We rent out survey gear, and we want our own six-rotor camera drone with guards round its propellers. Customers use it for mapping sites and for looking at bridges, masts and turbines from close by. They bump walls, land hard and throw it in the van. A touch at 0.5 m/s mustn't bring a blade against the guard, and a landing at 1 m/s mustn't bend anything. When a rotor gets damaged, our depot should be able to swap it without opening up the guard. Batteries must change by hand, without tools. It only flies in dry weather.

It has to fit our van racks: 1.2 by 1.1 m, and 0.5 m high. Ready to fly with our usual 450 g camera it should weigh 5.9 kg, and hover for 17 minutes on about 1,000 W with a fifth of the charge left. Our depots' chargers are for 18.5 V packs. Some customers bring heavier sensors, so allow 2 kg on the camera platform, and 20 N of full thrust from each rotor. Cameras have the usual 1/4-20 tripod thread and are up to 130 mm wide. They need to look from 15° above level to straight down, and stay level when the drone leans 25° sideways. Our ground-link aerials have SMA threads. The pilot must be able to stop the rotors from afar even if the flight software hangs.

We'd build 150 a year. It's a premium product, so spend where it keeps units in service, but not on show. The maker is a sheet and machining shop. They can't laminate carbon, and at this volume we can pay for injection moulds for only one or two shapes.

# The design

## What hire work asks of the airframe

Four cases set the sizes:

- **Hover:** I reckon on 7.1 kg, of which about 0.27 kg is harness. That is more than the 5.9 kg asked, and each rotor lifts 7.1 × 9.81 / 6 = 11.6 N.
- **Heavy sensor:** with 2 kg in place of the 450 g camera the craft weighs 8.65 kg, or 14.1 N a rotor.
- **Bump:** 7.1 kg at 0.5 m/s brings 0.89 J into one ring.
- **Landing:** at 1 m/s, with the rotors still lifting two thirds of the weight, I estimate 30 mm of sink. The legs take up 4.2 J, so about 2 × 4.2 J / 30 mm = 280 N in all, 70 N a foot.

## Main choices, sized at the limits

| Choice | Taken | Rejected, and why |
|---|---|---|
| Propellers | 12 inch; 1,051 × 961 mm over the guard | 14 inch with the same webs and rim: 1,203 mm, over the rack |
| Guard | One closed shell with six rings, 117 N/mm or more a ring | Six hoops of 12 × 1 mm aluminium tube: 0.58 kg, yet only about 56 N/mm each, so the tip gap closes at 0.50 m/s |
| Batteries | 370 Wh at 250 Wh/kg, 1.48 kg | Ordinary cells at 150 Wh/kg: 1 kg more, about 13 minutes |
| Legs | Two bows, each two legs in one strip | Four single legs: 6.9 N m into 35 mm of the 1.5 mm belly plate, 520 MPa, past its yield |
| Camera drive | Servo and 2:1 belt | Servo alone: 0.67 N m steady, so 2 kg may lie only 34 mm off its axis |

A 13 inch propeller would fit and save some 8% of ideal power. I have drawn the smaller craft for work close to structures, though it costs a good minute of flight; the choice is yours.

## Lift and energy

Six 12 inch discs have 0.438 m². Ideal hover power is (7.1 × 9.81)^1.5 / √(2 × 1.225 × 0.438) = 561 W. With about half lost in blades, motors and controllers, that is 1,120 W. Two packs of 18.5 V and 10 Ah in parallel hold 370 Wh; four fifths of it lasts 15.8 minutes.

Each propeller sits directly on a 600 rpm/V outrunner. Hover should need about 0.24 N m, and 0.29 N m with the 2 kg sensor. A 15 mm stator, rated at 0.25 N m, would fall short of that, so the stator is 20 mm long: 0.25 × 20 / 15 = 0.33 N m steady, and 0.45 at peak. This makes the motor 5 mm taller and 37 g heavier. The propeller's adapter is only 6 mm high and the motor stands low in its cup, so the blades still turn level with the top of the guard's outer side. The motor's two ball bearings carry the thrust. At full power six motors draw about 28 A each, 168 A, and the packs can give 200 A.

## A guard without laminate

Two polycarbonate skins, formed from 0.75 mm sheet to 0.65 mm, butt at a seam. Behind it lie pultruded carbon strips, 10 × 0.5 mm, with a flat 1 mm web between them, so each ring is a beam lying in the plane of the bump.

The blade tips clear the ring by 5.6 mm in plan at the seam and 7.3 mm at their own height. I count on 5.6: ½ × 117 N/mm × 5.6² = 1.8 J, or 0.72 m/s. Sway of the arm and forming tolerance also eat into the gap, and have to be worked out before release. The 117 N/mm is worked out with a 0.5 mm web, and a thicker one can only stiffen the ring. But a 0.5 mm web should start to buckle elastically near 185 N, and a bump at 0.5 m/s brings 460 N. The web is therefore 1 mm thick, like the ribs, which lifts its buckling load to about 185 × 2³ = 1,480 N for 77 g more. Even with the 2 kg sensor and a ring twice as stiff, the bump would bring only 460 × √(2 × 8.65 / 7.1) = 720 N.

## Arms that leave through the ring

The spar is a 14 × 1 mm tube of 7075, held by slit clamps 70 and 120 mm from the centre. Full thrust bends it by 20 N × 213.5 mm = 4.3 N m at the outer clamp's face, which is 34 MPa. Two plates, 20 mm apart, hold all twelve clamps.

The arm passes the ring wall through an 18.5 mm notch. Slid out by 125.5 mm, the motor cup's edge is 149 mm from the ring's centre, inside the 158 mm opening, and the spar is clear of the wall. The arm then lifts out.

## Legs as springs

Each bow is 35 × 3 mm of 7075-T6; the feet stand about 300 × 335 mm apart. At the root, 70 N × 98 mm gives 6.9 N m and 131 MPa. The slotted middle, 20 mm net, would see 229 MPa if the belly plate took no share; yield is about 500. With its platform level, the mount hangs 82 mm above the floor, so 52 mm is left after the estimated sink.

## Aiming the camera

| Axis | Needed | Given |
|---|---|---|
| Pitch | 2 kg, at most 65 mm off axis: 1.28 N m | 1.3 N m steady, 3.6 peak |
| Roll | 2 kg, 17 mm aside and 65 mm above the axis, at 30°: 0.93 N m | the same |

The 270° servo turns the pitch axis through 135° after the belt, and 130° is used. Its steady torque is my guess, a third of its 2 N m, and pitch has only 2% in hand: a long hold must prove it, or a stronger servo is needed. The platform hangs 17 mm aside to balance the pitch drive; heavy sensors take a second slot on the roll axis. Peak belt pull is 3.6 / 0.0191 = 188 N. With 2 kg hung 65 mm in front of the pitch axis, it puts about 520 N on the rear roll bearing, a 6800, which stands some 800 N at rest. A landing's jolt isn't in that sum yet, and may ask for a larger bearing.

Four rubber buffers of 11 N/mm under 1.3 kg give 29 Hz, well under the rotors' 90 Hz or more.

## Materials and processes

| Pieces | Material | Process and what it asks |
|---|---|---|
| Skins, dome | PC, ABS | Formed, routed; the skins' walls lean 5° |
| Ribs, rim webs | PC | Steel-rule die; flat |
| Arm shell and cover | PA6-GF30 | Injection moulded: 900 of each a year pay for two moulds |
| Spars | 7075-T6 | Drawn tube, sawn, drilled |
| Clamps | 6061-T6 | Sawn bar, milled |
| Hub plates, motor seats, rails | 6061-T6 | Laser |
| Belly plate, leg bows | 7075-T6 | Laser; bows rolled to mean radii of 60 mm or more |
| Hanger, booms, yoke, tray | 5052-H32 | Laser, bent |
| Housings; shafts, propeller adapters | 6061-T6; 7075-T6 | Turned |
| Dome studs | Stainless 303 | Turned |
| Battery well, lead sleeves, antenna cap, socket plate | PA12 | Powder printed; no tools |
| Boards | FR4 | Made to order |
| Mat, gasket; camera pad; feet | Foam; EPDM; EPDM | Laser; laser; trim cut to length |

Motors, propellers, controllers, packs, servos, belts, pulleys, bearings, radios, connectors and carbon strip are bought.

## Wiring and the stop

Motor leads run inside the spars to controllers under the hub. The packs plug into keyed sockets, whose leads pass both plates in sleeves to the power board. Each controller has its own fuse. A fan blows outside air over them and out through open slots, which dry weather allows.

Every pulse to motors and servos passes a hardware gate. It needs the arming switch on and the receiver's stop channel off; the flight software can't open it. The mount's leads hang in a slack loop, so that they don't bypass the buffers.

## Assembly and service

The hub comes first, then battery well, skins, finished arms, boards, belly plate, legs and mount. The shell is bonded, but boards and controllers go in and out through its two hatches.

For a rotor swap, the propeller comes off, six screws free the belly plate with its legs and the camera mount, and its leads and the motor's unplug. One key screw comes out, two pinch screws are slackened, and the arm slides out. For batteries, the dome turns 4.5° and lifts off three studs.

## Check against the brief

| Target | Verdict |
|---|---|
| 1.2 × 1.1 × 0.5 m | Met: 1,051 × 961 × 450 mm, with the ground-link aerial off |
| 5.9 kg with camera | Missed: about 7.1 kg by my tally, with the harness. I see no cheap way to shed 1.2 kg: can you accept the extra weight? |
| 17 minutes, 1,000 W | Missed: 15.8 minutes and 1,120 W worked out. 13 inch propellers would give 15.8 × 13 / 12 = 17.1 minutes, less what a larger guard's weight costs, on a craft about 1,130 mm long. Its shell and arms would have to be worked out afresh, and the model doesn't have them. Can you accept the shorter flight, or do you want the larger craft? |
| 18.5 V | Met |
| 20 N a rotor | To be tested: the motor's rating |
| 2 kg on the platform | To be tested: lifts it, at 14.1 of 20 N, and should hold it with its centre up to 65 mm off the pitch axis, if a long hold bears out the servo's steady torque. The motors need about 0.29 N m of the 0.33 N m that I work out from their stators' length, so a long hover must prove that rating |
| Bump at 0.5 m/s | To be tested, also with the 2 kg sensor |
| Landing at 1 m/s | To be tested, also with feet that grip and with the 2 kg sensor |
| Thrown in the van | Not shown: drops onto ring, leg and mount need a sum and a trial |
| Camera thread, 130 mm width | Met in the middle slot: 1/4-20, 153 mm between screw heads; the second slot takes only 119 mm |
| 15° up to straight down; 25° roll | Met: 20° up to 110° down; 30° each way. But the guard hides what lies more than 20 to 25° above level, so it shows in a wide picture taken upward. Will a longer lens do, or must the mount move forward? |
| SMA aerial | Met |
| Rotor swap, guard closed | Met: the cup reaches 149 mm in a 158 mm opening |
| Batteries by hand | Met: dome, strap and plugs need no tool |
| Stop from afar | To be tested with the flight software hung, once the gate's circuit is drawn; the model only describes it |
| Premium cost | Not costed |

Two questions remain. The dense cells cost more, and at 185 Wh a pack is over the 160 Wh allowed on passenger aircraft: must customers fly with them? That would take smaller packs. There is no main switch either: unplugging both packs isolates the craft. Do you want one added?

design.py (build123d, millimetres) builds the pieces and their assembly, and ends with product, the parts list, where each made piece names the folder of its shop programs. Its other words: bodies: what moves as one, the first standing still; joins: how the copies of a body hold; joints: a tree, each at 0 in the pose drawn; holds_by: the pair that keeps a setting, or hand, or load; stops: copies that meet at the end of a range; couples: gears, screws, belts and cables; followers: pushed along until they touch; cables: drawn only; order: each copy with the way it comes from, and how far; show: about six seconds of the product at work; carries: the load of its use; yearly: how many are made in a year; spec: the ratings, loads, sizes and flows of such a product; drives: what moves each axis; tools: tool points with their payload; balances: it walks, flies, swims or balances. Part 1 of 4:

FILE: design.py
"""X6 V2: a six-rotor survey aircraft with a ring guard and a two-axis camera mount."""

import functools
import math

from build123d import *


# Heights of the airframe count from the plane of the arms.
ARM_Z = 369  # arms above the floor
ROTORS = 6
STEP = 360 / ROTORS
GAP = STEP / 2  # from an arm to the web beside it
ROTOR_R = 337.5
BLADE_ANGLES = (177.5, 70, 60, 147, 74, 89.5)
GLUE = 0.1  # bond line

SKIN = 0.65
DRAFT = 5
RING_R, RIM_R, VALLEY_R = 158, 188, 190
SEAM_Z, SEAM_GAP = -3, 0.2  # the adhesive fills the gap
# Pultruded carbon behind each seam, and a flat web between the strips, make each ring a beam against a bump
STRIP_W, STRIP_T, STRIP_GAP, RIM_WEB_T = 10, 0.5, 24, 1
LAND_R, LAND_Z = 99, 48  # flat seat of the dome's gasket
DECK = [(0, LAND_Z), (LAND_R, LAND_Z), (185, 28), (540, 15)]  # the crowned top: radius, height
DECK_BLENDS = (10, 300)
BELLY_Z = -51.3
BELLY = [(0, BELLY_Z), (128, BELLY_Z), (152, -19), (540, -16)]
BELLY_BLENDS = (14, 18)
RIM_EDGES, RING_EDGES = {1: 12, -1: 6}, {1: 6, -1: 6}  # edge radii of the upper and lower skin
HATCH_R, BELLY_HATCH_R = 90, 109
NOTCH_D = 18.5  # where an arm passes the wall
ACCESS_D = 7  # a key reaches the outer clamps' pinch screws through the belly
OUTLET, OUTLET_RADII = (36, 5), (137, 145)  # cooling air leaves behind each speed controller
RIB_FROM, RIB_TO, RIB_T = 245, 420, 1
RIB_HOLES, RIB_HOLE_D = 6, 20
RIB_TABS, RIB_TAB_L, RIB_SLOT = (275, 365), 12, (13.2, 1.5)  # they find slots in the lower skin

DOME_R, DOME_T, DOME_TOP = 117, 1.7, 81
DOME_FOOT_R, DOME_SHOULDER = 93, (88, 68)
DOME_EDGE_R, DOME_ROOT_R = 13, 2
SCOOP_TURN, SCOOP_AT, SCOOP_Z = -25, 52, 81  # two finger scoops
SCOOP_L, SCOOP_R = 64, 14
GASKET_T, GASKET_GAP, GASKET_RADII = 3, 2.1, (95, 98)  # soft foam, 14 kPa at this squeeze of 30%
STUD_R, STUD_ANGLES = 109, (60, 180, 300)
STUD_HEAD_D, STUD_HEAD_H, STUD_HEAD_R, STUD_NECK_D = 8, 2.5, 1.5, 4.4
STUD_THREAD, STUD_THREAD_L, STUD_RELIEF = 3, 5, (2.3, 1.1)
STUD_RAMP = (0.7, 0.4)  # lead-in under the head
STUD_SLOT_W, STUD_SLOT_DEEP, STUD_HOLE_D = 1.5, 1.2, 6
KEY_TURN, KEY_HOLE_D, KEY_SLOT_W = 4.5, 9.6, 5.2
DETENT_ANGLES, DETENT_HOLE_D, DIMPLE_D = (50, 190, 310), 7, 2.2  # beside each stud a sprung ball clicks into the shut dome's flange
DETENT_D, DETENT_L, DETENT_BALL, DETENT_OUT = 4, 9, 2.5, 0.8

# Fittings on the deck
CAP_Y, CAP_D, CAP_TOP, CAP_EDGE_R, CAP_WALL = -163, 68, 53, 7, 1.6
CAP_STEP_D, CAP_STEP_H, CAP_RIM, CAP_LEAD_D = 46, 1, 5, 12
GNSS_D, GNSS_Z, GNSS_PATCH, GNSS_SCREW_X = 50, 44, 25, 20
PANEL = [(13, 190), (21, 208), (8, 238)]  # right half of the six-sided socket plate
PANEL_TOP, PANEL_T = 32, 2.5
SMA_Y, SMA_D, SWITCH_Y, SWITCH_D = 226, 6.35, 209, 7  # SMA bulkhead thread, 1/4-36
PANEL_WINDOW = (33, 16)

SPAR_D, SPAR_WALL, SPAR_FROM, SPAR_TO = 14, 1, 60, 232
POD_WALL, PEG_R, PEG_D = 1.6, 174, 2.4
SPAR_BUSH_L, SPAR_BUSH_RIM = 6, 0.9
SLEEVE_D, SLEEVE_FROM, SLEEVE_TO = 17, 168, 208
POD_ROWS = [(220, 8.6, 8.5, -8.9), (234, 8.9, 8.5, -10), (254, 9.6, 8.2, -13.5), (272, 10.7, 6.6, -19.5),
            (288, 12.4, 3.8, -27.5), (302, 15, 0.8, -35.5), (314, 18.2, -1.4, -41), (326, 20, -2.5, -42.5)]  # radius, half width, top, bottom
CUP_D, CUP_BOTTOM, CUP_EDGE_R = 47, -46, 0.6
CUP_DRAFT, CUP_WAIST = 0.7, -21.5
CUP_BORE, CUP_FLOOR, POD_CORNER_R = 43.2, 2, POD_WALL / 2  # inside corners are rounded with half the wall
SEAT_D, SEAT_T = CUP_BORE - 2 * (POD_CORNER_R + GLUE), 2.5  # the corner's round centres the seat, which clamps the floor against the motor
LEAD_HOLE_D, LEAD_HOLE_Z = 7, -34  # its top keeps the leads 3.5 under the rim of the bell
SEAT_EYE_D, SEAT_VENT_D, SEAT_VENT_R = 10, 9, 13

# Outrunner 3520, 600 rpm/V
MOTOR_Z, MOTOR_D, MOTOR_H, MOTOR_BASE_D, MOTOR_BASE_H = -33.5, 41.6, 39, 34, 4
STATOR_D, STATOR_H, STATOR_Z, MOTOR_TUBE_D, MOTOR_SHAFT_D = 35, 20, 9, 13.6, 5
SLOTS, POLES, MAGNET_T = 12, 14, 1.4
MOTOR_BEARING, MOTOR_BEARING_Z = (5, 11, 5), (1.6, 27)
MOTOR_HOLES = [(x * math.sqrt(0.5), y * math.sqrt(0.5)) for x, y in ((9.5, 9.5), (-9.5, -9.5), (12.5, -12.5), (-12.5, 12.5))]  # M3, 19 and 25 apart
ADAPTER_D, ADAPTER_H, ADAPTER_PCD = 22, 6, 15
ADAPTER_HOLE_D, ADAPTER_CBORE_D, ADAPTER_BORE_DEEP = 2.7, 5, 3
PILOT_H = 2  # the shaft's end centres the adapter
PROP_BORE, PROP_FLATS, PROP_PLAY, PROP_DRIVE_H, PROP_THREAD, PROP_STUD_L = 8, 7, 0.1, 9, 6, 20

# Carbon propeller 12 x 5 inch, bought balanced
PROP_PITCH, PROP_HUB_D, PROP_HUB_H, BLADE_TAIL = 127, 16, 10, 0.2
ROOT_TWIST = 0.85  # degrees a millimetre by which the root turns up to its pitch
BLADE = [(3, 7.2, -7.2, 2.6, 2.2), (15, 8.5, -7, 2.6, 1.7), (28, 11.5, -7.5, 2.5, 1.1), (42, 15, -9, 2.4, 0.7), (57, 18, -11, 2.4, 0.5), (72, 19.7, -12.4, 2.3, 0.5),
         (87, 20, -13, 2.1, 0.45), (102, 19, -12.8, 1.9, 0.4), (117, 16.8, -11.8, 1.6, 0.35), (131, 13.8, -9.8, 1.3, 0.3), (142, 10.4, -7.2, 1, 0.25),
         (149, 6.8, -4.4, 0.7, 0.2), (152.4, 3.4, -1.8, 0.4, 0.2)]  # radius, leading edge, trailing edge, crown above and below
AEROFOIL = [(0.02, 0.32), (0.12, 0.74), (0.32, 1), (0.66, 0.68)]  # share of the chord, share of the crown

# Hub: two plates, screwed to twelve slit clamps. With two pinch screws slack and its key screw out, an arm slides out through the wall
PLATE_T, CLAMP_H, CLAMP_W, CLAMP_L, CLAMP_BORE, CLAMP_LEAD_IN = 1.5, 10, 28, 8, 14.1, 0.5
CLAMP_SLIT, CLAMP_SLIT_Z, CLAMP_THREAD_L, CLAMP_DRILL_L = 1, -2, 6, 8
CLAMP_RADII, BOLT_Y, KEY_SCREW_D, KEY_PLAY = (70, 120), 10.5, 3, 0.1
HUB_R, HUB_TONGUE_W, HUB_DISC_R = 128, 34, 90
HUB_WINDOW_R, HUB_WINDOW = 59, (28, 38)
LOWER_EYE_D, LOWER_SLOT, LOWER_SLOT_Y = 44, (32, 14), 26  # windows that lighten the plates
UPPER_SLOT, UPPER_SLOT_R, UPPER_WINDOW_D, UPPER_WINDOW_R = (26, 14), 101, 32, 63
POST_R, POST_L = 95, 40
BELLY_PLATE_R, BELLY_PLATE_T = 114, 1.5
EDGE_BREAK = 0.3  # on the cut edges that a hand meets, where a piece is too large for the tumbler
ESC_R, ESC_SIZE = 98, (44, 24, 9)
TIE, SMALL_TIE = (3.6, 1.2, (6.2, 6.4, 4.6)), (2.5, 1, (4.7, 5, 3.6))  # cable ties: width, thickness, head
STACK_R, STACK_ANGLES, SPACER_L = 33, (0, 120, 240), 10
# The flight board's 25 g float on three hollow silicone balls of 0.4 N/mm: 35 Hz, against 98 Hz of the hovering rotors.
DAMPER_D, DAMPER_H, DAMPER_WALL, DAMPER_NECK_D, DAMPER_LIP = 9, 7, 0.7, 5, (7, 1.2)
BOARD_T, FLIGHT_APOTHEM, POWER_R = 1.6, 36, 58
BOARD_HATCH_APOTHEM = 38.5  # through plate, well and mat a finger reaches the flight board's plugs, and lifts it out
PLUG_R, ESC_PLUG_Y, AUX_PLUG_Y, FLAT_LEAD = 30, 7.5, -4.5, 1.2  # upright sockets along each side of the flight board, and their ribbon leads
BUZZER_PLUG = (3, 20)
POWER_PLUGS = {"roll": (45.5, -145), "pitch": (53, -145), "camera": (44.5, -25), "video": (52, -20), "fan": (52, -30), "link": (48, 35)}  # under the power board: radius, angle
TERMINAL_X, TERMINAL_Y, TERMINAL_H = 8, 9.5, 8  # M4 screw terminals for the ring lugs of the packs' leads
M3_CORE, M3_CLOSE, M3_CLEAR, M4_CLEAR, CLINCH_HOLE = 2.5, 3.2, 3.4, 4.5, {3: 4.2, 4: 5.4}
LOWER_Z, UPPER_Z = -CLAMP_H - PLATE_T, CLAMP_H + PLATE_T  # outer faces of the hub
BELLY_PLATE_Z = LOWER_Z - POST_L - BELLY_PLATE_T
FLIGHT_Z, POWER_Z = -CLAMP_H + DAMPER_H, LOWER_Z - SPACER_L

# Battery well under the dome
PACK, PACK_GAP = (138, 54, 47), 1  # the largest pack that the well takes; the mat and the strap hold smaller ones
WELL_WALL, WELL_FLOOR, WELL_RIM, WELL_SCREW_R, FENCE_H = 1.4, 2, 7, 81, 14
HEAD_POCKET_D = 6.6
STRAP_W, STRAP_T = 20, 1.2
XT_AT, XT_STAND = (-6, 66), 11
DUCT, DUCT_R, DUCT_PLAY = (19, 8), 3, 0.3  # a sleeve takes each pack's leads through both plates
DUCT_WALL, DUCT_RIM, DUCT_RIM_T = 1.2, 2.4, 0.9
XT_BODY, XT_PINS, XT_SCREWS, XT_EAR_W, XT_EAR_T, XT_DEEP, XT_GRIP = (22.4, 11), 11, 32, 9, 2.5, 10, 13  # XT90 panel socket and its plug, to their rough outline
MAT_T = 2
FLOOR_Z = UPPER_Z + WELL_FLOOR
PACK_Z = FLOOR_Z + MAT_T
STRAP_Y = PACK[1] + PACK_GAP / 2 + STRAP_T / 2

# Modules under the shell and on the belly plate
SONAR_R, SONAR_SIZE, SONAR_D, SONAR_L = 412, (22, 22, 4), 16, 12  # under the rear web, where neither camera nor legs stand in its beam
SONAR_LEAD_Y, SONAR_LEAD_D = 5.5, 7
RADIO_SIZE, RADIO_X, VIDEO_Y = (22, 40, 8), 66, 58
AERIAL_SIZE, AERIAL_R = (40, 8, 1), 210  # the control receiver's dipole, on the lower skin, clear of the metal hub
SMA_L, SMA_GRIP, VIDEO_AERIAL_Y, VIDEO_AERIAL = 11, 5, 98, (34, 16, 32)  # it hangs clear under the belly plate: its cap's diameter and height, its stalk
GX_Y, GX_D, GX_FRONT, GX_BACK, GX_BORE = -94, 16, 11.5, 12, 13.2  # GX16 socket and plug of the camera mount, to their outline
GX_RING_D, GX_GRIP, GX_NOSE, GX_PLUG_L = 19, 6, 8, 40
FAN_S, FAN_T, FAN_P, FAN_HOLE, FAN_FL = 50, 10, 40, 4.3, 5  # side, depth, pitch and size of its holes, flange
FAN_BORE, FAN_HUB, FAN_BLADES, FAN_ARMS, FAN_ARM, FAN_WIRE = 47.2, 25, 7, 3, 2, 1.2
BUZZER_AT, BUZZER_D, BUZZER_H, BUZZER_HOLE_D = (48, 52), 14, 7.5, 6  # it sounds through the belly plate
GRILLE_RADII, GRILLE_W, GRILLE_ARC = (14, 21), 5, 58

LEG_T, LEG_W, LEG_X, LEG_Y, LEG_FLANGE = 3, 35, 78, 40, 30
BOW_R, BOW_ANGLE, TOE_R, TOE_ANGLE, TOE_L = 66, 84, 60, 12, 20
FLARE_FROM, FLARE_R = 60, 740  # along the strip
LEG_HOLES, LEG_EAR_R = [(LEG_X - 9, 60), (LEG_X + 7, 60)], 8  # with a third screw through an ear, into the post
LEG_SLOT_W, LEG_SLOT, LEG_MIDDLE_SLOT_L = 15, (135, 165), 96  # slots that lighten the bow, clear of the legs' roots
LEG_EDGE_R = 0.5  # the legs are handled, so their cut edges are rounded
FOOT_WALL, FOOT_GRIP = 2, 6

# Camera mount, its sizes counted from where its two axes cross
MOUNT_Y, MOUNT_Z = 20, 165  # its centre of mass lies under the middle of its buffers
BUFFER_PITCH, BUFFER_D, BUFFER_WAIST, BUFFER_H = 90, 15, 8.5, 15  # 11 N/mm each: 30 Hz under mount and camera
BUFFER_PLATE, BUFFER_STUD_L = 1.5, 10
RAIL_W, RAIL_T, RAIL_POST_Y, RAIL_POST_L = 16, 3, 18, 30
HANGER_T, YOKE_T, TRAY_T, FRAME_BEND_R, TRAY_BEND_R = 2.5, 3, 2.5, 4, 3
HANGER_Y, HANGER_W, HANGER_FOOT = -87, 56, 24  # a channel: its inner face, its inner width, its end under the axis
FLANGE_LOW, FLANGE_DEEP = 16, 22  # its flanges step out over the yoke, as the stops of the roll axis
BOOM_T, BOOM_BEND_R, BOOM_FLANGE, BOOM_EAR_W = 2, 2, 8, 16
BOOM_WEB, BOOM_SCREW_Y, BOOM_SCREW_DROPS = [(-82, 44), (-64, 44), (-40, 18), (33, 12)], -73, (12, 37)  # the web's depth along the boom
YOKE_Y, YOKE_X, YOKE_H = -66, 89, 42
YOKE_OFF = -17  # yoke and tray hang this far aside, which balances the pitch drive about the roll axis
TRAY_X, TRAY_Z, TRAY_W, CHEEK_R = 84, -38, 56, 18
ROLL_STOP, PITCH_STOPS = 33, (-112, 22)  # the controller keeps to 30 of roll, and to -110 and 20 of pitch
STOP_R, STOP_D, STOP_L, STOP_PLAY, STOP_LOBE_W = 25, 7.1, 12, 0.5, 20  # a pin in the tray runs in a notch of the yoke
# Windows that lighten the mount: size, then place
HANGER_WINDOWS = [((30, 16), 34), ((30, 14), 118)]
YOKE_EYE_D, YOKE_EYE_Y, YOKE_WINDOW, YOKE_WINDOW_AT = 20, -41, (32, 22), (2, -38)
TRAY_EYE_D, TRAY_EYE_X = 36, 56
LEAD_D, TIE_STRIP, TIE_SLOT, HANGER_TIE_Z, YOKE_TIE_X = 2.4, 9, (4.5, 2.5), 72, 52  # the leads are tied to hanger and yoke, with a slack loop between
PAD, CAMERA_THREAD, CAMERA_SLOT = (70, 40, 2), 6.35, 26  # 1/4-20 UNC tripod screw
BEARING, BEARING_TIGHT = (10, 19, 5), 0.015  # 6800, in an N7 seat
HOUSING_D, HOUSING_H, HOUSING_FLANGE_D, HOUSING_FLANGE_T, HOUSING_PCD = 24, 7, 40, 2.5, 32
HOUSING_LIP_D, SPIGOT_D, SPIGOT_H, HOUSING_EDGE = 16.6, 20, 1.2, 0.3
ROLL_FLANGE_D, ROLL_FLANGE_T, ROLL_PCD, ROLL_NOSE = 44, 5, 36, 18  # one housing holds both bearings of the roll axis
SHAFT_FLANGE_D, SHAFT_FLANGE_T, SHAFT_PCD, SHOULDER_D, SHAFT_FLAT, CENTRE_DEEP = 30, 3, 22, 12.6, 0.5, 2.2
CLIP_T, CLIP_GROOVE_D, CLIP_GROOVE_W = 1, 9.6, 1.1  # DIN 471 10 x 1
END_PLAY, IDLE_FLOAT = 0.15, 0.6  # the idle shaft floats, so that the bends' scatter doesn't load the bearings
BELT_PITCH, BELT_W, BELT_TEETH, SMALL_TEETH, LARGE_TEETH, BELT_C = 3, 9, 75, 20, 40, 66.82  # HTD 3M
PULLEY_OFF, PULLEY_FACE, PULLEY_FLANGE_T, PULLEY_HUB_D, PULLEY_HUB_L = 12, 10.3, 1.2, 28, 7.5
SERVO_L, SERVO_W, SERVO_UP, SERVO_DOWN, SERVO_AXIS = 40.4, 20, 10, 26.7, 10.1  # standard servo case
SERVO_EARS, SERVO_EAR_T, SERVO_HOLES, SERVO_COLLAR = 54.5, 2.5, (49.5, 10), 1.6
SERVO_NOTCH_D = 6  # the servo's lead and its grommet pass the plate here
BELT_SET = 0.7  # a servo slides this far each way on its screws, to tension its belt
SPLINE_D, SPLINE_TEETH, SPLINE_H = 5.9, 25, 3.8
SERVO_MID = SERVO_AXIS - SERVO_L / 2
PULLEY_W = PULLEY_FACE + 2 * PULLEY_FLANGE_T
RAIL_Z = ARM_Z + BELLY_PLATE_Z - RAIL_POST_L - MOUNT_Z  # top of the rails
BOOM_Z = RAIL_Z + BUFFER_H  # where the booms lie on the buffers
HANGER_TOP = BOOM_Z - BOOM_BEND_R - 1
ROLL_STOP_Z = (YOKE_H / 2 + (HANGER_W / 2 + HANGER_T) * math.sin(math.radians(ROLL_STOP))) / math.cos(math.radians(ROLL_STOP))
# Shafts, from under the flange: to the shoulder, to the circlip, to the end
ROLL_BACK, PITCH_BACK = YOKE_Y - HANGER_Y + HANGER_T, YOKE_X + YOKE_T - TRAY_X + TRAY_T
SHAFTS = {"roll": (ROLL_BACK - ROLL_NOSE - END_PLAY, ROLL_BACK + ROLL_FLANGE_T, ROLL_BACK + PULLEY_OFF + PULLEY_W + PULLEY_HUB_L),
          "pitch": (PITCH_BACK + HOUSING_H - BEARING[2] - END_PLAY, PITCH_BACK + HOUSING_H, PITCH_BACK + PULLEY_OFF + PULLEY_W + PULLEY_HUB_L),
          "idle": (PITCH_BACK + HOUSING_H - BEARING[2] - IDLE_FLOAT, PITCH_BACK + HOUSING_H + IDLE_FLOAT, PITCH_BACK + HOUSING_H + 4)}

UP = (Align.CENTER, Align.CENTER, Align.MIN)
DOWN = (Align.CENTER, Align.CENTER, Align.MAX)


def polar(r, angle):
    return r * math.cos(math.radians(angle)), r * math.sin(math.radians(angle))


def shifted(points, by):
    """A chain of straight lines, moved square to itself: up for a positive distance."""
    normals = [Vector(a[1] - b[1], b[0] - a[0]).normalized() for a, b in zip(points, points[1:])]
    pairs = zip([normals[0], *normals], [*normals, normals[-1]])
    return [(p[0] + m.X * by, p[1] + m.Y * by) for p, m in zip(points, ((a + b) / (1 + a.dot(b)) for a, b in pairs))]


def height(points, r):
    a, b = next((a, b) for a, b in zip(points, points[1:]) if r <= b[0])
    return a[1] + (b[1] - a[1]) * (r - a[0]) / (b[0] - a[0])


def nearest(sketch, *points):
    return [min(sketch.vertices(), key=lambda v: math.dist((v.X, v.Y), p)) for p in points]


# ---------------------------------------------------------------- shell

WALL_LEAN = math.tan(math.radians(DRAFT))
STRIP_INSET = SKIN + GLUE + STRIP_W / 2 * WALL_LEAN  # the walls' draft leads the upper skin over the strips, with 0.5 to spare a side


def shell_plan(inset):
    """Six lobes, and the valleys that blend them."""
    reach = polar(ROTOR_R, GAP)[0] + math.sqrt((RIM_R + VALLEY_R) ** 2 - (ROTOR_R / 2) ** 2)

    def blend(lobe, valley):
        centre = Vector(polar(ROTOR_R, lobe))
        return centre + (Vector(polar(reach, valley)) - centre).normalized() * (RIM_R - inset)

    with BuildSketch() as plan:
        with BuildLine():
            for a in (k * STEP for k in range(ROTORS)):
                ThreePointArc(blend(a, a - GAP), polar(ROTOR_R + RIM_R - inset, a), blend(a, a + GAP))
                ThreePointArc(blend(a, a + GAP), polar(reach - VALLEY_R - inset, a + GAP), blend(a + STEP, a + GAP))
        make_face()
    return plan.sketch


@functools.cache
def crown(side, inset=0.0):
    """All that lies under the deck (side 1) or over the belly (side -1), less inset."""
    line, blends = (DECK, DECK_BLENDS) if side > 0 else (BELLY, BELLY_BLENDS)
    line = shifted(line, -side * inset)
    with BuildPart() as body:
        with BuildSketch(Plane.XZ) as section:
            Polygon(*[*line, (line[-1][0], -side * 30), (0, -side * 30)][::-side], align=None)
            fillet(nearest(section, line[1]), blends[0] - inset)
            fillet(nearest(section, line[2]), blends[1] + inset)
        revolve(axis=Axis.Z)
    return body.part


@functools.cache
def skin_body(side, inset, past):
    """What a skin encloses, inset from its outside and carried past its rim."""
    depth, rim, wall = 70 + past, SEAM_Z + side * (SEAM_GAP / 2 - past), inset - past * WALL_LEAN
    away = lambda e: side * (e.center().Z - rim) > 1 and e.bounding_box().size.Z < 25 and e.length > 30
    with BuildPart() as body:
        extrude(Plane.XY.offset(rim) * shell_plan(wall), amount=depth, dir=(0, 0, side), taper=DRAFT)
        add(crown(side, inset), mode=Mode.INTERSECT)
        fillet([e for e in body.edges() if away(e) and math.hypot(e.center().X, e.center().Y) > ROTOR_R + 60], RIM_EDGES[side] - inset)
        with Locations(Location((0, 0, rim), (90 - 90 * side, 0, 0))), PolarLocations(ROTOR_R, ROTORS):
            Cone(RING_R + wall, RING_R + wall + depth * WALL_LEAN, depth, align=UP, mode=Mode.SUBTRACT)
        on_ring = lambda p: abs(min(math.dist((p.X, p.Y), polar(ROTOR_R, k * STEP)) for k in range(ROTORS)) - RING_R - wall) < 5
        fillet([e for e in body.edges() if all(on_ring(e @ t) and side * ((e @ t).Z - rim) > 1 for t in (0, 0.3, 0.7, 1))], RING_EDGES[side] - inset)
    return body.part


def arm_notches(side):
    with BuildPart() as notch:
        with BuildSketch(Plane.YZ.offset(ROTOR_R - RING_R)), Locations((0, side * SEAM_Z)):
            SlotCenterToCenter(-2 * SEAM_Z, NOTCH_D, rotation=90)
        extrude(amount=7, both=True)
    return [Rot(0, 0, k * STEP) * notch.part for k in range(ROTORS)]


def make_upper_skin():
    with BuildPart() as skin:
        add(skin_body(1, 0, 0))
        add(skin_body(1, SKIN, 2), mode=Mode.SUBTRACT)
        add(arm_notches(1), mode=Mode.SUBTRACT)
        with BuildSketch():
            Circle(HATCH_R)
            with Locations(*[polar(STUD_R, a) for a in STUD_ANGLES]):
                Circle(STUD_HOLE_D / 2)
            with Locations(*[polar(STUD_R, a) for a in DETENT_ANGLES]):
                Circle(DETENT_HOLE_D / 2)
            with Locations((0, CAP_Y)):
                Circle(CAP_LEAD_D / 2)
            with Locations((0, (SMA_Y + SWITCH_Y) / 2)):
                SlotOverall(*PANEL_WINDOW, rotation=90)
        extrude(amount=DOME_TOP, mode=Mode.SUBTRACT)
    return skin.part


def make_lower_skin():
    with BuildPart() as skin:
        add(skin_body(-1, 0, 0))
        add(skin_body(-1, SKIN, 2), mode=Mode.SUBTRACT)
        add(arm_notches(-1), mode=Mode.SUBTRACT)
        with BuildSketch():
            Circle(BELLY_HATCH_R)
            with PolarLocations(CLAMP_RADII[1], ROTORS), Locations((0, BOLT_Y)):
                Circle(ACCESS_D / 2)
            for r in OUTLET_RADII:
                with PolarLocations(r, ROTORS, GAP):
                    SlotOverall(*OUTLET, rotation=90)
            for r in RIB_TABS:
                with PolarLocations(r, ROTORS, GAP):
                    SlotOverall(*RIB_SLOT)
            with Locations((SONAR_LEAD_Y, -SONAR_R)):
                Circle(SONAR_LEAD_D / 2)
        extrude(amount=-DOME_TOP, mode=Mode.SUBTRACT)
    return skin.part


def make_rim_strip():
    """Sprung into the rim from the coil. Its ends are scarfed together"""
    with BuildPart() as strip:
        extrude(shell_plan(STRIP_INSET), amount=STRIP_W / 2, both=True)
        extrude(shell_plan(STRIP_INSET + STRIP_T), amount=STRIP_W / 2, both=True, mode=Mode.SUBTRACT)
    return strip.part


def make_ring_strip():
    """Wrapped round the wall of a ring, from one side of its arm to the other."""
    with BuildPart() as strip:
        Cylinder(RING_R + STRIP_INSET + STRIP_T, STRIP_W)
        Cylinder(RING_R + STRIP_INSET, STRIP_W, mode=Mode.SUBTRACT)
        with Locations((-RING_R, 0)):
            Box(STRIP_GAP, STRIP_GAP, STRIP_W, mode=Mode.SUBTRACT)
    return strip.part


def rim_web_outline():
    """A horseshoe round the first ring, from rib to rib."""
    inset = STRIP_INSET + STRIP_T + GLUE
    with BuildSketch() as web:
        add(shell_plan(inset))
        with Locations((ROTOR_R, 0)):
            Circle(RING_R + inset, mode=Mode.SUBTRACT)
        for side in (1, -1):
            with Locations(Rot(0, 0, side * GAP) * Pos(0, -side * (RIB_T / 2 + GLUE))):
                Rectangle(4 * ROTOR_R, 2 * ROTOR_R, align=(Align.CENTER, Align.MIN if side > 0 else Align.MAX), mode=Mode.SUBTRACT)
        Circle(RIB_FROM, mode=Mode.SUBTRACT)
        with Locations(Rot(0, 0, -GAP) * Pos(SONAR_R, 0)):  # a notch for the sonar's lead
            Circle(SONAR_LEAD_Y + SONAR_LEAD_D / 2, mode=Mode.SUBTRACT)
    return web.sketch


def make_rim_web():
    """Pressed into beads of paste adhesive on both strips, until it lies level with the seam."""
    with BuildPart() as web:
        extrude(rim_web_outline(), amount=RIM_WEB_T, dir=(0, 0, 1))
    return web.part


def rib_outline():
    top, bottom = shifted(DECK, -SKIN - GLUE), shifted(BELLY, SKIN + GLUE)
    with BuildSketch() as rib:
        Polygon(*[(r, height(line, r)) for r, line in ((RIB_FROM, bottom), (RIB_TO, bottom), (RIB_TO, top), (RIB_FROM, top))], align=None)
        with Locations(*[(r, height(BELLY, r) + GLUE) for r in RIB_TABS]):
            Rectangle(RIB_TAB_L, 2 * SKIN, align=(Align.CENTER, Align.MIN))
        pitch = (RIB_TO - RIB_FROM) / RIB_HOLES
        with Locations(*[(r, (height(top, r) + height(bottom, r)) / 2) for r in (RIB_FROM + (k + 0.5) * pitch for k in range(RIB_HOLES))]):
            Circle(RIB_HOLE_D / 2, mode=Mode.SUBTRACT)
    return rib.sketch


def make_rib():
    with BuildPart() as rib:
        extrude(rib_outline(), amount=RIB_T)
    return rib.part


# ---------------------------------------------------------------- dome and deck fittings

DECK_SLOPE = math.degrees(math.atan2(DECK[1][1] - DECK[2][1], DECK[2][0] - DECK[1][0]))
STUD_SEAT = Location((STUD_R, 0, height(DECK, STUD_R)), (0, DECK_SLOPE, 0)) * Pos(0, 0, -SKIN - GLUE)  # square to the deck, under the skin
STUD_NECK_L = SKIN + GLUE + GASKET_GAP + DOME_T
KEY_R = (STUD_SEAT * Pos(0, 0, STUD_NECK_L - DOME_T / 2)).position.X
DETENT_SEATS = [Rot(0, 0, a) * STUD_SEAT for a in DETENT_ANGLES]
DIMPLES = [seat * Pos(0, 0, STUD_NECK_L - DOME_T) for seat in DETENT_SEATS]  # on the flange's underside
DETENT_BACK = DETENT_OUT + DETENT_BALL / 2 * (math.sqrt(2) - 1) - DIMPLE_D / 2  # from the flange to the plunger's nose, with the ball just home


@functools.cache
def dome_body(inset, past):
    """What the dome encloses, inset from its outside and carried past its rim."""
    flange = shifted([(DOME_FOOT_R, LAND_Z), DECK[1], DECK[2]], GASKET_GAP + DOME_T - inset)
    wall = shifted([DOME_SHOULDER, (DOME_FOOT_R, LAND_Z + GASKET_GAP + DOME_T)], -inset)
    rise = DOME_TOP - DOME_SHOULDER[1]
    sphere = (DOME_SHOULDER[0] ** 2 + rise ** 2) / (2 * rise)
    on_wall = lambda z: (wall[0][0] + (wall[1][0] - wall[0][0]) * (z - wall[0][1]) / (wall[1][1] - wall[0][1]), z)
    foot, rim = on_wall(flange[0][1]), (DOME_R + past, height(flange, DOME_R + past))
    with BuildPart() as body:
        with BuildSketch(Plane.XZ) as section:
            with Locations((0, DOME_TOP - sphere)):
                Circle(sphere - inset)
            Polygon((0, LAND_Z - 12 - past), (rim[0], LAND_Z - 12 - past), rim, flange[1], foot, on_wall(DOME_TOP + 1), (0, DOME_TOP + 1), align=None, mode=Mode.INTERSECT)
            fillet(nearest(section, DOME_SHOULDER), DOME_EDGE_R - inset)
            fillet(nearest(section, foot), DOME_ROOT_R + inset)
        revolve(axis=Axis.Z)
        for turn in (SCOOP_TURN, SCOOP_TURN + 180):
            with Locations(Rot(0, 0, turn) * Pos(0, SCOOP_AT, SCOOP_Z)):
                add(scoop(inset), mode=Mode.SUBTRACT)
    return body.part


def scoop(grow):
    """A spindle, pointed at both ends, that presses a finger scoop into the crown."""
    arc = (SCOOP_L ** 2 + SCOOP_R ** 2) / (2 * SCOOP_R)
    tip = math.sqrt((arc + grow) ** 2 - (arc - SCOOP_R) ** 2)
    with BuildPart() as spindle:
        with BuildSketch(Plane.XZ):
            with BuildLine():
                ThreePointArc((-tip, 0), (0, SCOOP_R + grow), (tip, 0))
                Line((tip, 0), (-tip, 0))
            make_face()
        revolve(axis=Axis.X)
    return spindle.part


def keyholes():
    with BuildSketch() as holes:
        for a in STUD_ANGLES:
            SlotArc(CenterArc((0, 0), KEY_R, a - KEY_TURN, KEY_TURN, mode=Mode.PRIVATE), KEY_SLOT_W)
            with Locations(polar(KEY_R, a - KEY_TURN)):
                Circle(KEY_HOLE_D / 2)
    return holes.sketch


def make_dome():
    with BuildPart() as dome:
        add(dome_body(0, 0))
        add(dome_body(DOME_T, 2), mode=Mode.SUBTRACT)
        extrude(keyholes(), amount=DOME_TOP, mode=Mode.SUBTRACT)
        with Locations(*DIMPLES), Locations((0, 0, -DIMPLE_D / 2)):
            Cone(DIMPLE_D, 0, DIMPLE_D, align=UP, mode=Mode.SUBTRACT)
    return dome.part


def gasket_outline():
    with BuildSketch() as ring:
        Circle(GASKET_RADII[1])
        Circle(GASKET_RADII[0], mode=Mode.SUBTRACT)
    return ring.sketch


def make_dome_gasket():
    with BuildPart() as gasket:
        extrude(gasket_outline(), amount=GASKET_T)
    return gasket.part


def make_dome_stud():
    with BuildPart() as stud:
        with Locations((0, 0, STUD_NECK_L)):
            Cone(STUD_HEAD_D / 2 - STUD_RAMP[0], STUD_HEAD_D / 2, STUD_RAMP[1], align=UP)
        with Locations((0, 0, STUD_NECK_L + STUD_HEAD_H)):
            Cylinder(STUD_HEAD_D / 2, STUD_HEAD_H - STUD_RAMP[1], align=DOWN)
        fillet(stud.edges().sort_by(Axis.Z)[-1], STUD_HEAD_R)
        Cylinder(STUD_NECK_D / 2, STUD_NECK_L, align=UP)
        Cylinder(STUD_RELIEF[0] / 2, STUD_RELIEF[1], align=DOWN)
        with Locations((0, 0, -STUD_THREAD_L)):
            Cylinder(STUD_THREAD / 2, STUD_THREAD_L - STUD_RELIEF[1], align=UP)
        chamfer(stud.edges().sort_by(Axis.Z)[0], 0.4)
        with Locations((0, 0, STUD_NECK_L + STUD_HEAD_H)):
            Box(STUD_HEAD_D, STUD_SLOT_W, STUD_SLOT_DEEP, align=DOWN, mode=Mode.SUBTRACT)
    return stud.part


def make_antenna_cap():
    """Radome over the satellite receiver; its rim follows the deck."""
    deck, bore = Pos(0, -CAP_Y), CAP_D / 2 - CAP_WALL
    with BuildPart() as room:
        Cylinder(bore, CAP_TOP - CAP_WALL, align=UP)
        fillet(room.edges().sort_by(Axis.Z)[-1], CAP_EDGE_R - CAP_WALL)
        add(deck * crown(1, -GLUE - CAP_WALL), mode=Mode.SUBTRACT)
    with BuildPart() as cap:
        Cylinder(CAP_D / 2, CAP_TOP, align=UP)
        fillet(cap.edges().sort_by(Axis.Z)[-1], CAP_EDGE_R)
        Cylinder(CAP_STEP_D / 2, CAP_TOP + CAP_STEP_H, align=UP)
        fillet(cap.edges().sort_by(Axis.Z)[-1], 0.8 * CAP_STEP_H)
        add(deck * crown(1, -GLUE), mode=Mode.SUBTRACT)
        add(room.part, mode=Mode.SUBTRACT)
        Cylinder(CAP_D / 2 - CAP_RIM, GNSS_Z + 1, align=UP, mode=Mode.SUBTRACT)
        with Locations((GNSS_SCREW_X, 0, GNSS_Z + BOARD_T), (-GNSS_SCREW_X, 0, GNSS_Z + BOARD_T)):
            Cylinder(2.8, CAP_TOP - GNSS_Z - BOARD_T, align=UP)
            Cylinder(0.85, 6.2, align=UP, mode=Mode.SUBTRACT)
    return cap.part


def make_socket_plate():
    with BuildPart() as plate:
        with BuildSketch() as outline:
            Polygon(*PANEL, *[(-x, y) for x, y in PANEL[::-1]], align=None)
            fillet(outline.vertices(), 2)
        extrude(amount=PANEL_TOP)
        chamfer(plate.faces().sort_by(Axis.Z)[-1].edges(), 0.6)
        add(crown(1, -GLUE), mode=Mode.SUBTRACT)
        with BuildSketch(Plane.XY.offset(PANEL_TOP - PANEL_T)), Locations((0, (SMA_Y + SWITCH_Y) / 2)):  # a lip that finds the window in the skin
            SlotOverall(PANEL_WINDOW[0] - 0.8, PANEL_WINDOW[1] - 0.8, rotation=90)
        extrude(amount=-5)
        with BuildSketch(Plane.XY.offset(PANEL_TOP - PANEL_T)), Locations((0, (SMA_Y + SWITCH_Y) / 2)):
            SlotOverall(PANEL_WINDOW[0] - 3.6, PANEL_WINDOW[1] - 3.6, rotation=90)
        extrude(amount=-6, mode=Mode.SUBTRACT)
        for y, d in ((SMA_Y, SMA_D), (SWITCH_Y, SWITCH_D)):
            with Locations((0, y, PANEL_TOP)):
                Hole(d / 2 + 0.15)
    return plate.part


# ---------------------------------------------------------------- arms and rotors

def fairing(rows, wall):
    return Solid.make_loft([Wire(Edge.make_ellipse((top - bottom) / 2 - wall, half - wall, Plane((r - ROTOR_R, 0, (top + bottom) / 2), (0, 0, -1), (1, 0, 0)))) for r, half, top, bottom in rows])


SLEEVE_ROWS = [(r, SLEEVE_D / 2, SLEEVE_D / 2, -SLEEVE_D / 2) for r in range(SLEEVE_FROM, SLEEVE_TO + 1, 10)]
SEAM = [(r - ROTOR_R, (top + bottom) / 2) for r, _, top, bottom in SLEEVE_ROWS[-1:] + POD_ROWS[:-2]] + [(-CUP_D / 2 - 1, CUP_WAIST)]  # where the arm is widest
CUP_LEAN = math.tan(math.radians(CUP_DRAFT))


def cup_radius(z):
    return CUP_D / 2 - CUP_LEAN * abs(z - CUP_WAIST)


@functools.cache
def beside_seam(side):
    """A block that ends at the seam of an arm: above it for side 1, below it for -1."""
    back, front, far = SLEEVE_FROM - ROTOR_R - 20, CUP_D, (25 if side > 0 else CUP_BOTTOM - 20)
    with BuildPart() as block:
        with BuildSketch(Plane.XZ):
            with BuildLine():
                Spline(*SEAM, tangents=((1, 0), (1, -0.3)))
                Polyline(SEAM[-1], (front, CUP_WAIST), (front, far), (back, far), (back, 0), SEAM[0])
            make_face()
        extrude(amount=CUP_D, both=True)
    return block.part


@functools.cache
def arm_body():
    return fairing(SLEEVE_ROWS + POD_ROWS, 0)


@functools.cache
def cup_body():
    with BuildPart() as cup:
        with BuildSketch(Plane.XZ) as section:
            Polygon((0, 0), (0, CUP_BOTTOM), *[(cup_radius(z), z) for z in (CUP_BOTTOM, CUP_WAIST, 0)], align=None)
            fillet(nearest(section, (CUP_D / 2, CUP_BOTTOM)), CUP_EDGE_R)
        revolve(axis=Axis.Z)
    return cup.part


@functools.cache
def cup_cone():
    """The foot of the cup, carried on upward: the cover lies against it."""
    low, high = CUP_BOTTOM - 2, 2
    r = cup_radius(low) + GLUE
    with BuildPart() as cone, Locations((0, 0, low)):
        Cone(r, r + CUP_LEAN * (high - low), high - low, align=UP)
    return cone.part


def seat_openings():
    """Through the cup's floor and the seat under it: the motor's shaft, screws, cooling air and leads."""
    with BuildSketch(mode=Mode.PRIVATE) as openings:
        Circle(SEAT_EYE_D / 2)
        with Locations(*MOTOR_HOLES):
            Circle(M3_CLEAR / 2)
        with PolarLocations(SEAT_VENT_R, 4):
            Circle(SEAT_VENT_D / 2)
        with Locations((-SEAT_VENT_R, 0)):
            Rectangle(CUP_BORE / 2, SEAT_VENT_D, align=(Align.MAX, Align.CENTER))
        Circle(CUP_BORE / 2, mode=Mode.INTERSECT)
    return openings.sketch


@functools.cache
def cup_bore(side):
    """On the floor (side 1) stands the motor; its seat comes in from below (-1)."""
    r, start = CUP_BORE / 2, MOTOR_Z - CUP_FLOOR * (side < 0)
    deep = -start if side > 0 else start - CUP_BOTTOM
    with BuildPart() as bore:
        with Locations(Location((0, 0, start), (90 - 90 * side, 0, 0))):
            cone = Cone(r, r + CUP_LEAN * deep, deep, align=UP)
            lead_way = Box(CUP_BORE, SEAT_VENT_D, deep, align=(Align.MAX, Align.CENTER, Align.MIN), mode=Mode.PRIVATE)
        fillet(bore.edges().filter_by(GeomType.CIRCLE).sort_by(SortBy.RADIUS)[0], POD_CORNER_R)
        add(cone & lead_way)  # the round stops at the notch of the leads
        if side < 0:
            extrude(Plane.XY.offset(start) * seat_openings(), amount=CUP_FLOOR, dir=(0, 0, 1))
    return bore.part


@functools.cache
def arm_room(side):
    """What shell (side 1) and cover (-1) enclose: the spar's bed and the way of the motor's leads."""
    with BuildPart() as room:
        add(fairing([(SLEEVE_TO, 8, 8, -8), *POD_ROWS[1:]], POD_WALL))
        with BuildSketch(Plane.YZ.offset(SLEEVE_FROM - ROTOR_R)):
            Circle(SPAR_D / 2 + GLUE)
        extrude(amount=SPAR_TO + 1 - SLEEVE_FROM)
        add(cup_cone(), mode=Mode.SUBTRACT)
        if side > 0:  # the shell's wall runs into the cup's
            fillet(room.edges().sort_by(Axis.X)[-1], POD_CORNER_R)
        with Locations((PEG_R - ROTOR_R, 0, SPAR_D / 2 - SPAR_WALL)):  # a peg finds the spar
            Cylinder(PEG_D / 2, 2 * SPAR_WALL, align=UP, mode=Mode.SUBTRACT)
    return room.part


def make_arm_shell():
    with BuildPart() as shell:
        add(arm_body())
        add([arm_room(1), beside_seam(-1)], mode=Mode.SUBTRACT)
        add(cup_body())
        add([cup_bore(1), cup_bore(-1)], mode=Mode.SUBTRACT)
        with BuildSketch(Plane.YZ.offset(-SEAT_VENT_R)), Locations((0, LEAD_HOLE_Z)):
            Circle(LEAD_HOLE_D / 2)
        extrude(amount=SEAT_VENT_R - CUP_D / 2 - 1, mode=Mode.SUBTRACT)
    return shell.part


def make_arm_cover():
    with BuildPart() as cover:
        add(arm_body())
        add(arm_room(-1), mode=Mode.SUBTRACT)
        add(beside_seam(1), mode=Mode.SUBTRACT)
        add(cup_cone(), mode=Mode.SUBTRACT)
    return cover.part


def make_spar():
    with BuildPart() as spar:
        with BuildSketch(Plane.YZ.offset(SPAR_FROM)):
            Circle(SPAR_D / 2)
            Circle(SPAR_D / 2 - SPAR_WALL, mode=Mode.SUBTRACT)
        extrude(amount=SPAR_TO - SPAR_FROM)
        with Locations((CLAMP_RADII[0], 0)):
            Cylinder((KEY_SCREW_D + KEY_PLAY) / 2, SPAR_D, align=DOWN, mode=Mode.SUBTRACT)
        with Locations((PEG_R, 0)):
            Cylinder(PEG_D / 2 + GLUE, SPAR_D, align=UP, mode=Mode.SUBTRACT)
    return spar.part


def seat_outline():
    with BuildSketch() as seat:
        Circle(SEAT_D / 2)
        add(seat_openings(), mode=Mode.SUBTRACT)
    return seat.sketch


def make_motor_seat():
    with BuildPart() as seat:
        extrude(seat_outline(), amount=SEAT_T)
    return seat.part


def make_prop_adapter():
    with BuildPart() as adapter:
        Cylinder(ADAPTER_D / 2, ADAPTER_H, align=UP)
        chamfer(adapter.edges().filter_by(GeomType.CIRCLE), 0.3)
        with BuildSketch(Plane.XY.offset(ADAPTER_H)):  # two flats drive the propeller
            Circle((PROP_BORE - PROP_PLAY) / 2)
            Rectangle(PROP_BORE, PROP_FLATS - PROP_PLAY, mode=Mode.INTERSECT)
        extrude(amount=PROP_DRIVE_H)
        Cylinder(PROP_THREAD / 2, ADAPTER_H + PROP_STUD_L, align=UP)
        chamfer(adapter.edges().sort_by(Axis.Z)[-1], 0.7)
        Cylinder(MOTOR_SHAFT_D / 2, PILOT_H + 1, align=UP, mode=Mode.SUBTRACT)
        with Locations((0, 0, ADAPTER_H)), PolarLocations(ADAPTER_PCD / 2, 3):
            CounterBoreHole(ADAPTER_HOLE_D / 2, ADAPTER_CBORE_D / 2, ADAPTER_BORE_DEEP, ADAPTER_H)
    return adapter.part


def blade_slope(r):
    return math.tan(min(math.atan(PROP_PITCH / (2 * math.pi * r)), math.radians(ROOT_TWIST * (r - BLADE[0][0]))))


def blade_section(r, lead, trail, above, below):
    """An aerofoil: from its thin tail over the top, round the nose and back underneath."""
    at = lambda f, z: Vector(r, y := lead + (trail - lead) * f, y * blade_slope(r) + z)
    top, bottom = ([*(at(f, full * crown_) for f, full in AEROFOIL), at(1, math.copysign(BLADE_TAIL / 2, crown_))] for crown_ in (above, -below))
    shares = [math.sqrt(f) for f, _ in AEROFOIL] + [1]
    skin = Edge.make_spline([*top[::-1], at(0, 0), *bottom], parameters=[*(-s for s in shares[::-1]), 0, *shares])
    return Wire([skin, Edge.make_line(bottom[-1], top[-1])])


@functools.cache
def make_propeller_ccw():
    with BuildPart() as prop:
        with BuildSketch():
            Circle(PROP_HUB_D / 2)
        extrude(amount=PROP_HUB_H / 2, both=True, taper=1)
        with PolarLocations(0, 2):
            add(Solid.make_loft([blade_section(*row) for row in BLADE]))
        with BuildSketch():
            Circle(PROP_BORE / 2)
            Rectangle(PROP_BORE, PROP_FLATS, mode=Mode.INTERSECT)
        extrude(amount=PROP_HUB_H, both=True, mode=Mode.SUBTRACT)
    return prop.part


def make_propeller_cw():
    with BuildPart() as prop:
        add(mirror(make_propeller_ccw(), Plane.XZ, mode=Mode.PRIVATE))
    return prop.part

# ---------------------------------------------------------------- legs

def leg_runs():
    """One leg's middle plane, as (length, turn) of each flat and bend; the long flat brings the foot to the floor."""
    bow, toe = math.radians(BOW_ANGLE), math.radians(BOW_ANGLE - TOE_ANGLE)
    drop = ARM_Z + BELLY_PLATE_Z - LEG_T - FOOT_WALL
    flat = (drop - BOW_R * (1 - math.cos(bow)) - TOE_R * (math.cos(toe) - math.cos(bow)) - TOE_L * math.sin(toe)) / math.sin(bow)
    return [(LEG_FLANGE, 0), (BOW_R * bow, bow), (flat, 0), (TOE_R * (bow - toe), toe - bow), (TOE_L, 0)]


LEG_L = sum(length for length, _ in leg_runs())


def leg_x(s):
    return LEG_X + FLARE_R - math.sqrt(FLARE_R ** 2 - max(s - FLARE_FROM, 0) ** 2)


def leg_plane(s):
    """Square to the strip, s along it: x across, z onward."""
    y, z, heading, left = LEG_Y, -LEG_T / 2, 0, s
    for k, (length, turn) in enumerate(leg_runs()):
        run = min(left, length) if k < 4 else left
        turned = turn * run / length
        chord = run * (math.sin(turned / 2) / (turned / 2) if turned else 1)
        y, z = y + chord * math.cos(heading + turned / 2), z - chord * math.sin(heading + turned / 2)
        heading, left = heading + turned, left - run
    return Plane((leg_x(s), y, z), (1, 0, 0), (0, math.cos(heading), -math.sin(heading)))


def leg_planes(start, end, count):
    return [leg_plane(start + k * (end - start) / count) for k in range(count + 1)]


def along_leg(width, planes):
    """A band of this width that follows the leg's flare."""
    return Solid.make_loft([Wire.make_rect(width, 3 * LEG_T, plane) for plane in planes])


def bow_middle():
    """The flat between a bow's two legs, as far as their flanges end."""
    with BuildSketch(mode=Mode.PRIVATE) as middle:
        with Locations((LEG_X, 0)):
            Rectangle(LEG_W, 2 * (LEG_Y + LEG_FLANGE))
            SlotOverall(LEG_MIDDLE_SLOT_L, LEG_SLOT_W, rotation=90, mode=Mode.SUBTRACT)
        with Locations((POST_R, 0)):
            Circle(LEG_EAR_R)
        with Locations((POST_R, 0), *[(x, side * y) for x, y in LEG_HOLES for side in (1, -1)]):
            Circle(M4_CLEAR / 2, mode=Mode.SUBTRACT)
    return middle.sketch


def make_leg_bow():
    """Two legs in one strip, so that its middle, not the belly plate, takes their root moment."""
    def edge(s, side):
        p = leg_plane(s).from_local_coords((0, side * LEG_T / 2))
        return p.Y, p.Z

    with BuildPart() as leg:
        with BuildSketch(Plane.YZ):
            with BuildLine():
                s = LEG_FLANGE
                Line(edge(s, 1), edge(s, -1))
                for length, turn in leg_runs()[1:]:
                    for side in (1, -1):
                        if turn:
                            ThreePointArc(edge(s, side), edge(s + length / 2, side), edge(s + length, side))
                        else:
                            Line(edge(s, side), edge(s + length, side))
                    s += length
                Line(edge(s, 1), edge(s, -1))
            make_face()
        extrude(amount=ROTOR_R, both=True)
        past = (LEG_L - LEG_FLANGE) / 30
        add(along_leg(LEG_W, leg_planes(LEG_FLANGE - past, LEG_L + past, 32)), mode=Mode.INTERSECT)
        slot = leg_planes(*LEG_SLOT, 24)
        add(along_leg(LEG_SLOT_W, slot), mode=Mode.SUBTRACT)
        with Locations(slot[0], slot[-1]):
            Cylinder(LEG_SLOT_W / 2, 3 * LEG_T, rotation=(90, 0, 0), mode=Mode.SUBTRACT)
        fillet([e for e in leg.edges() if e.length > 2 * LEG_T and e.bounding_box().size.Y > LEG_EDGE_R], LEG_EDGE_R)
    with BuildPart() as middle:
        extrude(bow_middle(), amount=LEG_T, dir=(0, 0, -1))
        fillet([e for e in middle.edges().filter_by(Plane.XY) if not e.is_closed and abs(e.center().Y) < LEG_Y + LEG_FLANGE - 1], LEG_EDGE_R)
    with BuildPart() as bow:
        add(leg.part)
        mirror(about=Plane.XZ)
        add(middle.part)
    return bow.part


FOOT_L = LEG_W + 3


def foot_outline():
    """Rubber edge trim, pushed over the end of the strip."""
    with BuildSketch() as trim:
        with Locations((-FOOT_GRIP, 0)):
            SlotCenterToCenter(2 * FOOT_GRIP, LEG_T + 2 * FOOT_WALL)
        split(bisect_by=Plane.YZ.offset(-FOOT_GRIP))
        Rectangle(FOOT_GRIP, LEG_T, align=(Align.MAX, Align.CENTER), mode=Mode.SUBTRACT)
    return trim.sketch


def make_foot():
    with BuildPart() as foot:
        extrude(foot_outline(), amount=FOOT_L / 2, both=True)
    return foot.part


# ---------------------------------------------------------------- hub

def spun(points, angles):
    return [tuple(Vector(p).rotate(Axis.Z, a))[:2] for a in angles for p in points]


ARMS = [k * STEP for k in range(ROTORS)]
FIXED_SIDES, SLIT_SIDES = (spun([(r, y) for r in CLAMP_RADII], ARMS) for y in (-BOLT_Y, BOLT_Y))  # the clamps' screws
KEY_SCREWS = spun([(CLAMP_RADII[0], 0)], ARMS)
POSTS = spun([(POST_R, 0)], ARMS)
STACK = spun([(STACK_R, 0)], STACK_ANGLES)
DAMPERS = spun(STACK, [STEP])
WELL_SCREWS = spun([(WELL_SCREW_R, 0)], (0, 90, 180, 270))
DUCTS = spun([XT_AT], (0, 180))
LEG_SCREWS = spun([(x, side * y) for x, y in LEG_HOLES for side in (1, -1)], (0, 180))
RAIL_POSTS = [(sx * BUFFER_PITCH / 2, sy * RAIL_POST_Y) for sx in (1, -1) for sy in (1, -1)]
BUFFERS = [(sx * BUFFER_PITCH / 2, sy * BUFFER_PITCH / 2) for sx in (1, -1) for sy in (1, -1)]
FAN_SCREWS = [(sx * FAN_P / 2, sy * FAN_P / 2) for sx in (1, -1) for sy in (1, -1)]
TIE_Y = (ESC_SIZE[1] + TIE[1]) / 2


def holes(points, d):
    with BuildSketch(mode=Mode.PRIVATE) as pattern, Locations(*points):
        Circle(d / 2)
    return pattern.sketch


def lower_plate_outline():
    with BuildSketch() as plate:
        Polygon(*spun([(HUB_R, -HUB_TONGUE_W / 2), (HUB_R, HUB_TONGUE_W / 2)], ARMS), align=None)
        fillet(plate.vertices(), 8)
        Circle(LOWER_EYE_D / 2, mode=Mode.SUBTRACT)
        with PolarLocations(HUB_WINDOW_R, ROTORS, GAP):
            RectangleRounded(*HUB_WINDOW, 5, mode=Mode.SUBTRACT)
        with PolarLocations(ESC_R, ROTORS, GAP):
            with Locations((0, TIE_Y), (0, -TIE_Y)):  # slots for the tie round a speed controller
                RectangleRounded(TIE[0] + 1.4, TIE[1] + 1, 0.5, mode=Mode.SUBTRACT)
            with Locations((0, LOWER_SLOT_Y), (0, -LOWER_SLOT_Y)):
                SlotOverall(*LOWER_SLOT, mode=Mode.SUBTRACT)
        add(holes(FIXED_SIDES, M3_CLOSE), mode=Mode.SUBTRACT)
        add(holes(SLIT_SIDES + KEY_SCREWS + STACK, M3_CLEAR), mode=Mode.SUBTRACT)
        add(holes(DAMPERS, DAMPER_NECK_D), mode=Mode.SUBTRACT)
        add(holes(POSTS, M4_CLEAR), mode=Mode.SUBTRACT)
    return plate.sketch


def make_lower_plate():
    with BuildPart() as plate:
        extrude(lower_plate_outline(), amount=PLATE_T)
    return plate.part


def board_hatch():
    with BuildSketch(mode=Mode.PRIVATE) as hatch:
        RegularPolygon(BOARD_HATCH_APOTHEM, ROTORS, major_radius=False)
        fillet(hatch.vertices(), 8)
    return hatch.sketch


def duct(grow):
    with BuildSketch(mode=Mode.PRIVATE) as section:
        RectangleRounded(DUCT[0] + 2 * grow, DUCT[1] + 2 * grow, DUCT_R + grow)
    return section.sketch


def ducts(grow):
    with BuildSketch(mode=Mode.PRIVATE) as sections, Locations(*DUCTS):
        add(duct(grow))
    return sections.sketch


def make_lead_sleeve():
    """Its rim is caught between the upper plate and the well."""
    with BuildPart() as sleeve:
        extrude(duct(DUCT_RIM), amount=DUCT_RIM_T)
        extrude(duct(DUCT_WALL), amount=LOWER_Z - UPPER_Z - WELL_FLOOR)
        extrude(duct(0), amount=2 * UPPER_Z + WELL_FLOOR, both=True, mode=Mode.SUBTRACT)
        chamfer(sleeve.faces().sort_by(Axis.Z)[0].edges(), 0.4)
    return sleeve.part


def upper_plate_outline():
    with BuildSketch() as plate:
        Circle(HUB_DISC_R)
        with PolarLocations(0, ROTORS):
            Rectangle(HUB_R, HUB_TONGUE_W, align=(Align.MIN, Align.CENTER))
        fillet([v for v in plate.vertices() if abs(v.Y) > 1], 5)
        with PolarLocations(UPPER_SLOT_R, ROTORS):
            SlotOverall(*UPPER_SLOT, mode=Mode.SUBTRACT)
        with Locations(*[polar(UPPER_WINDOW_R, a + GAP) for a in ARMS if a % 180 != STEP]):
            Circle(UPPER_WINDOW_D / 2, mode=Mode.SUBTRACT)
        add(board_hatch(), mode=Mode.SUBTRACT)
        with Locations((0, STRAP_Y), (0, -STRAP_Y)):
            RectangleRounded(STRAP_W + 2, STRAP_T + 2, 1, mode=Mode.SUBTRACT)
        add(ducts(DUCT_WALL + DUCT_PLAY), mode=Mode.SUBTRACT)
        add(holes(FIXED_SIDES + SLIT_SIDES, M3_CLOSE), mode=Mode.SUBTRACT)
        add(holes(WELL_SCREWS, CLINCH_HOLE[3]), mode=Mode.SUBTRACT)
    return plate.sketch


def make_upper_plate():
    with BuildPart() as plate:
        extrude(upper_plate_outline(), amount=PLATE_T)
    return plate.part


def make_clamp():
    """A tube clamp, slit on one side, where a pinch screw from below draws it onto the spar."""
    with BuildPart() as clamp:
        with BuildSketch(Plane.YZ):
            Rectangle(CLAMP_W, 2 * CLAMP_H)
            Circle(CLAMP_BORE / 2, mode=Mode.SUBTRACT)
        extrude(amount=CLAMP_L / 2, both=True)
        chamfer(clamp.edges().filter_by(GeomType.CIRCLE).sort_by(Axis.X)[-1], CLAMP_LEAD_IN)
        with Locations((0, 0, CLAMP_SLIT_Z)):
            Box(CLAMP_L, CLAMP_W, CLAMP_SLIT, align=(Align.CENTER, Align.MIN, Align.CENTER), mode=Mode.SUBTRACT)
        with Locations((0, BOLT_Y, CLAMP_SLIT_Z)):
            Cylinder(1.5, 2 * CLAMP_H, align=UP, mode=Mode.SUBTRACT)
            Cylinder(M3_CLEAR / 2, CLAMP_H, align=DOWN, mode=Mode.SUBTRACT)
        with Locations((0, -BOLT_Y, CLAMP_H), Location((0, -BOLT_Y, -CLAMP_H), (180, 0, 0))):
            CounterBoreHole(M3_CORE / 2, 1.5, CLAMP_THREAD_L, CLAMP_DRILL_L)
        Cylinder(KEY_SCREW_D / 2, CLAMP_H, align=DOWN, mode=Mode.SUBTRACT)  # tapped for the screw whose tip keys the spar
    return clamp.part


def belly_plate_outline():
    with BuildSketch() as plate:
        Circle(BELLY_PLATE_R)
        add(holes([(0, GX_Y)], GX_D + 0.2), mode=Mode.SUBTRACT)
        add(holes([(0, VIDEO_AERIAL_Y)], SMA_D + 0.15), mode=Mode.SUBTRACT)
        add(holes([BUZZER_AT], BUZZER_HOLE_D), mode=Mode.SUBTRACT)
        add(holes(POSTS + RAIL_POSTS, M4_CLEAR), mode=Mode.SUBTRACT)
        add(holes(LEG_SCREWS + FAN_SCREWS, CLINCH_HOLE[4]), mode=Mode.SUBTRACT)
        for r in GRILLE_RADII:  # the fan's inlet
            with PolarLocations(0, 4):
                SlotArc(CenterArc((0, 0), r, -GRILLE_ARC / 2, GRILLE_ARC, mode=Mode.PRIVATE), GRILLE_W, mode=Mode.SUBTRACT)
    return plate.sketch


def make_belly_plate():
    with BuildPart() as plate:
        extrude(belly_plate_outline(), amount=BELLY_PLATE_T)
        chamfer([e for e in plate.edges().filter_by(Plane.XY) if not e.is_closed or e.radius > POST_R], EDGE_BREAK)  # the rim and the grille
    return plate.part
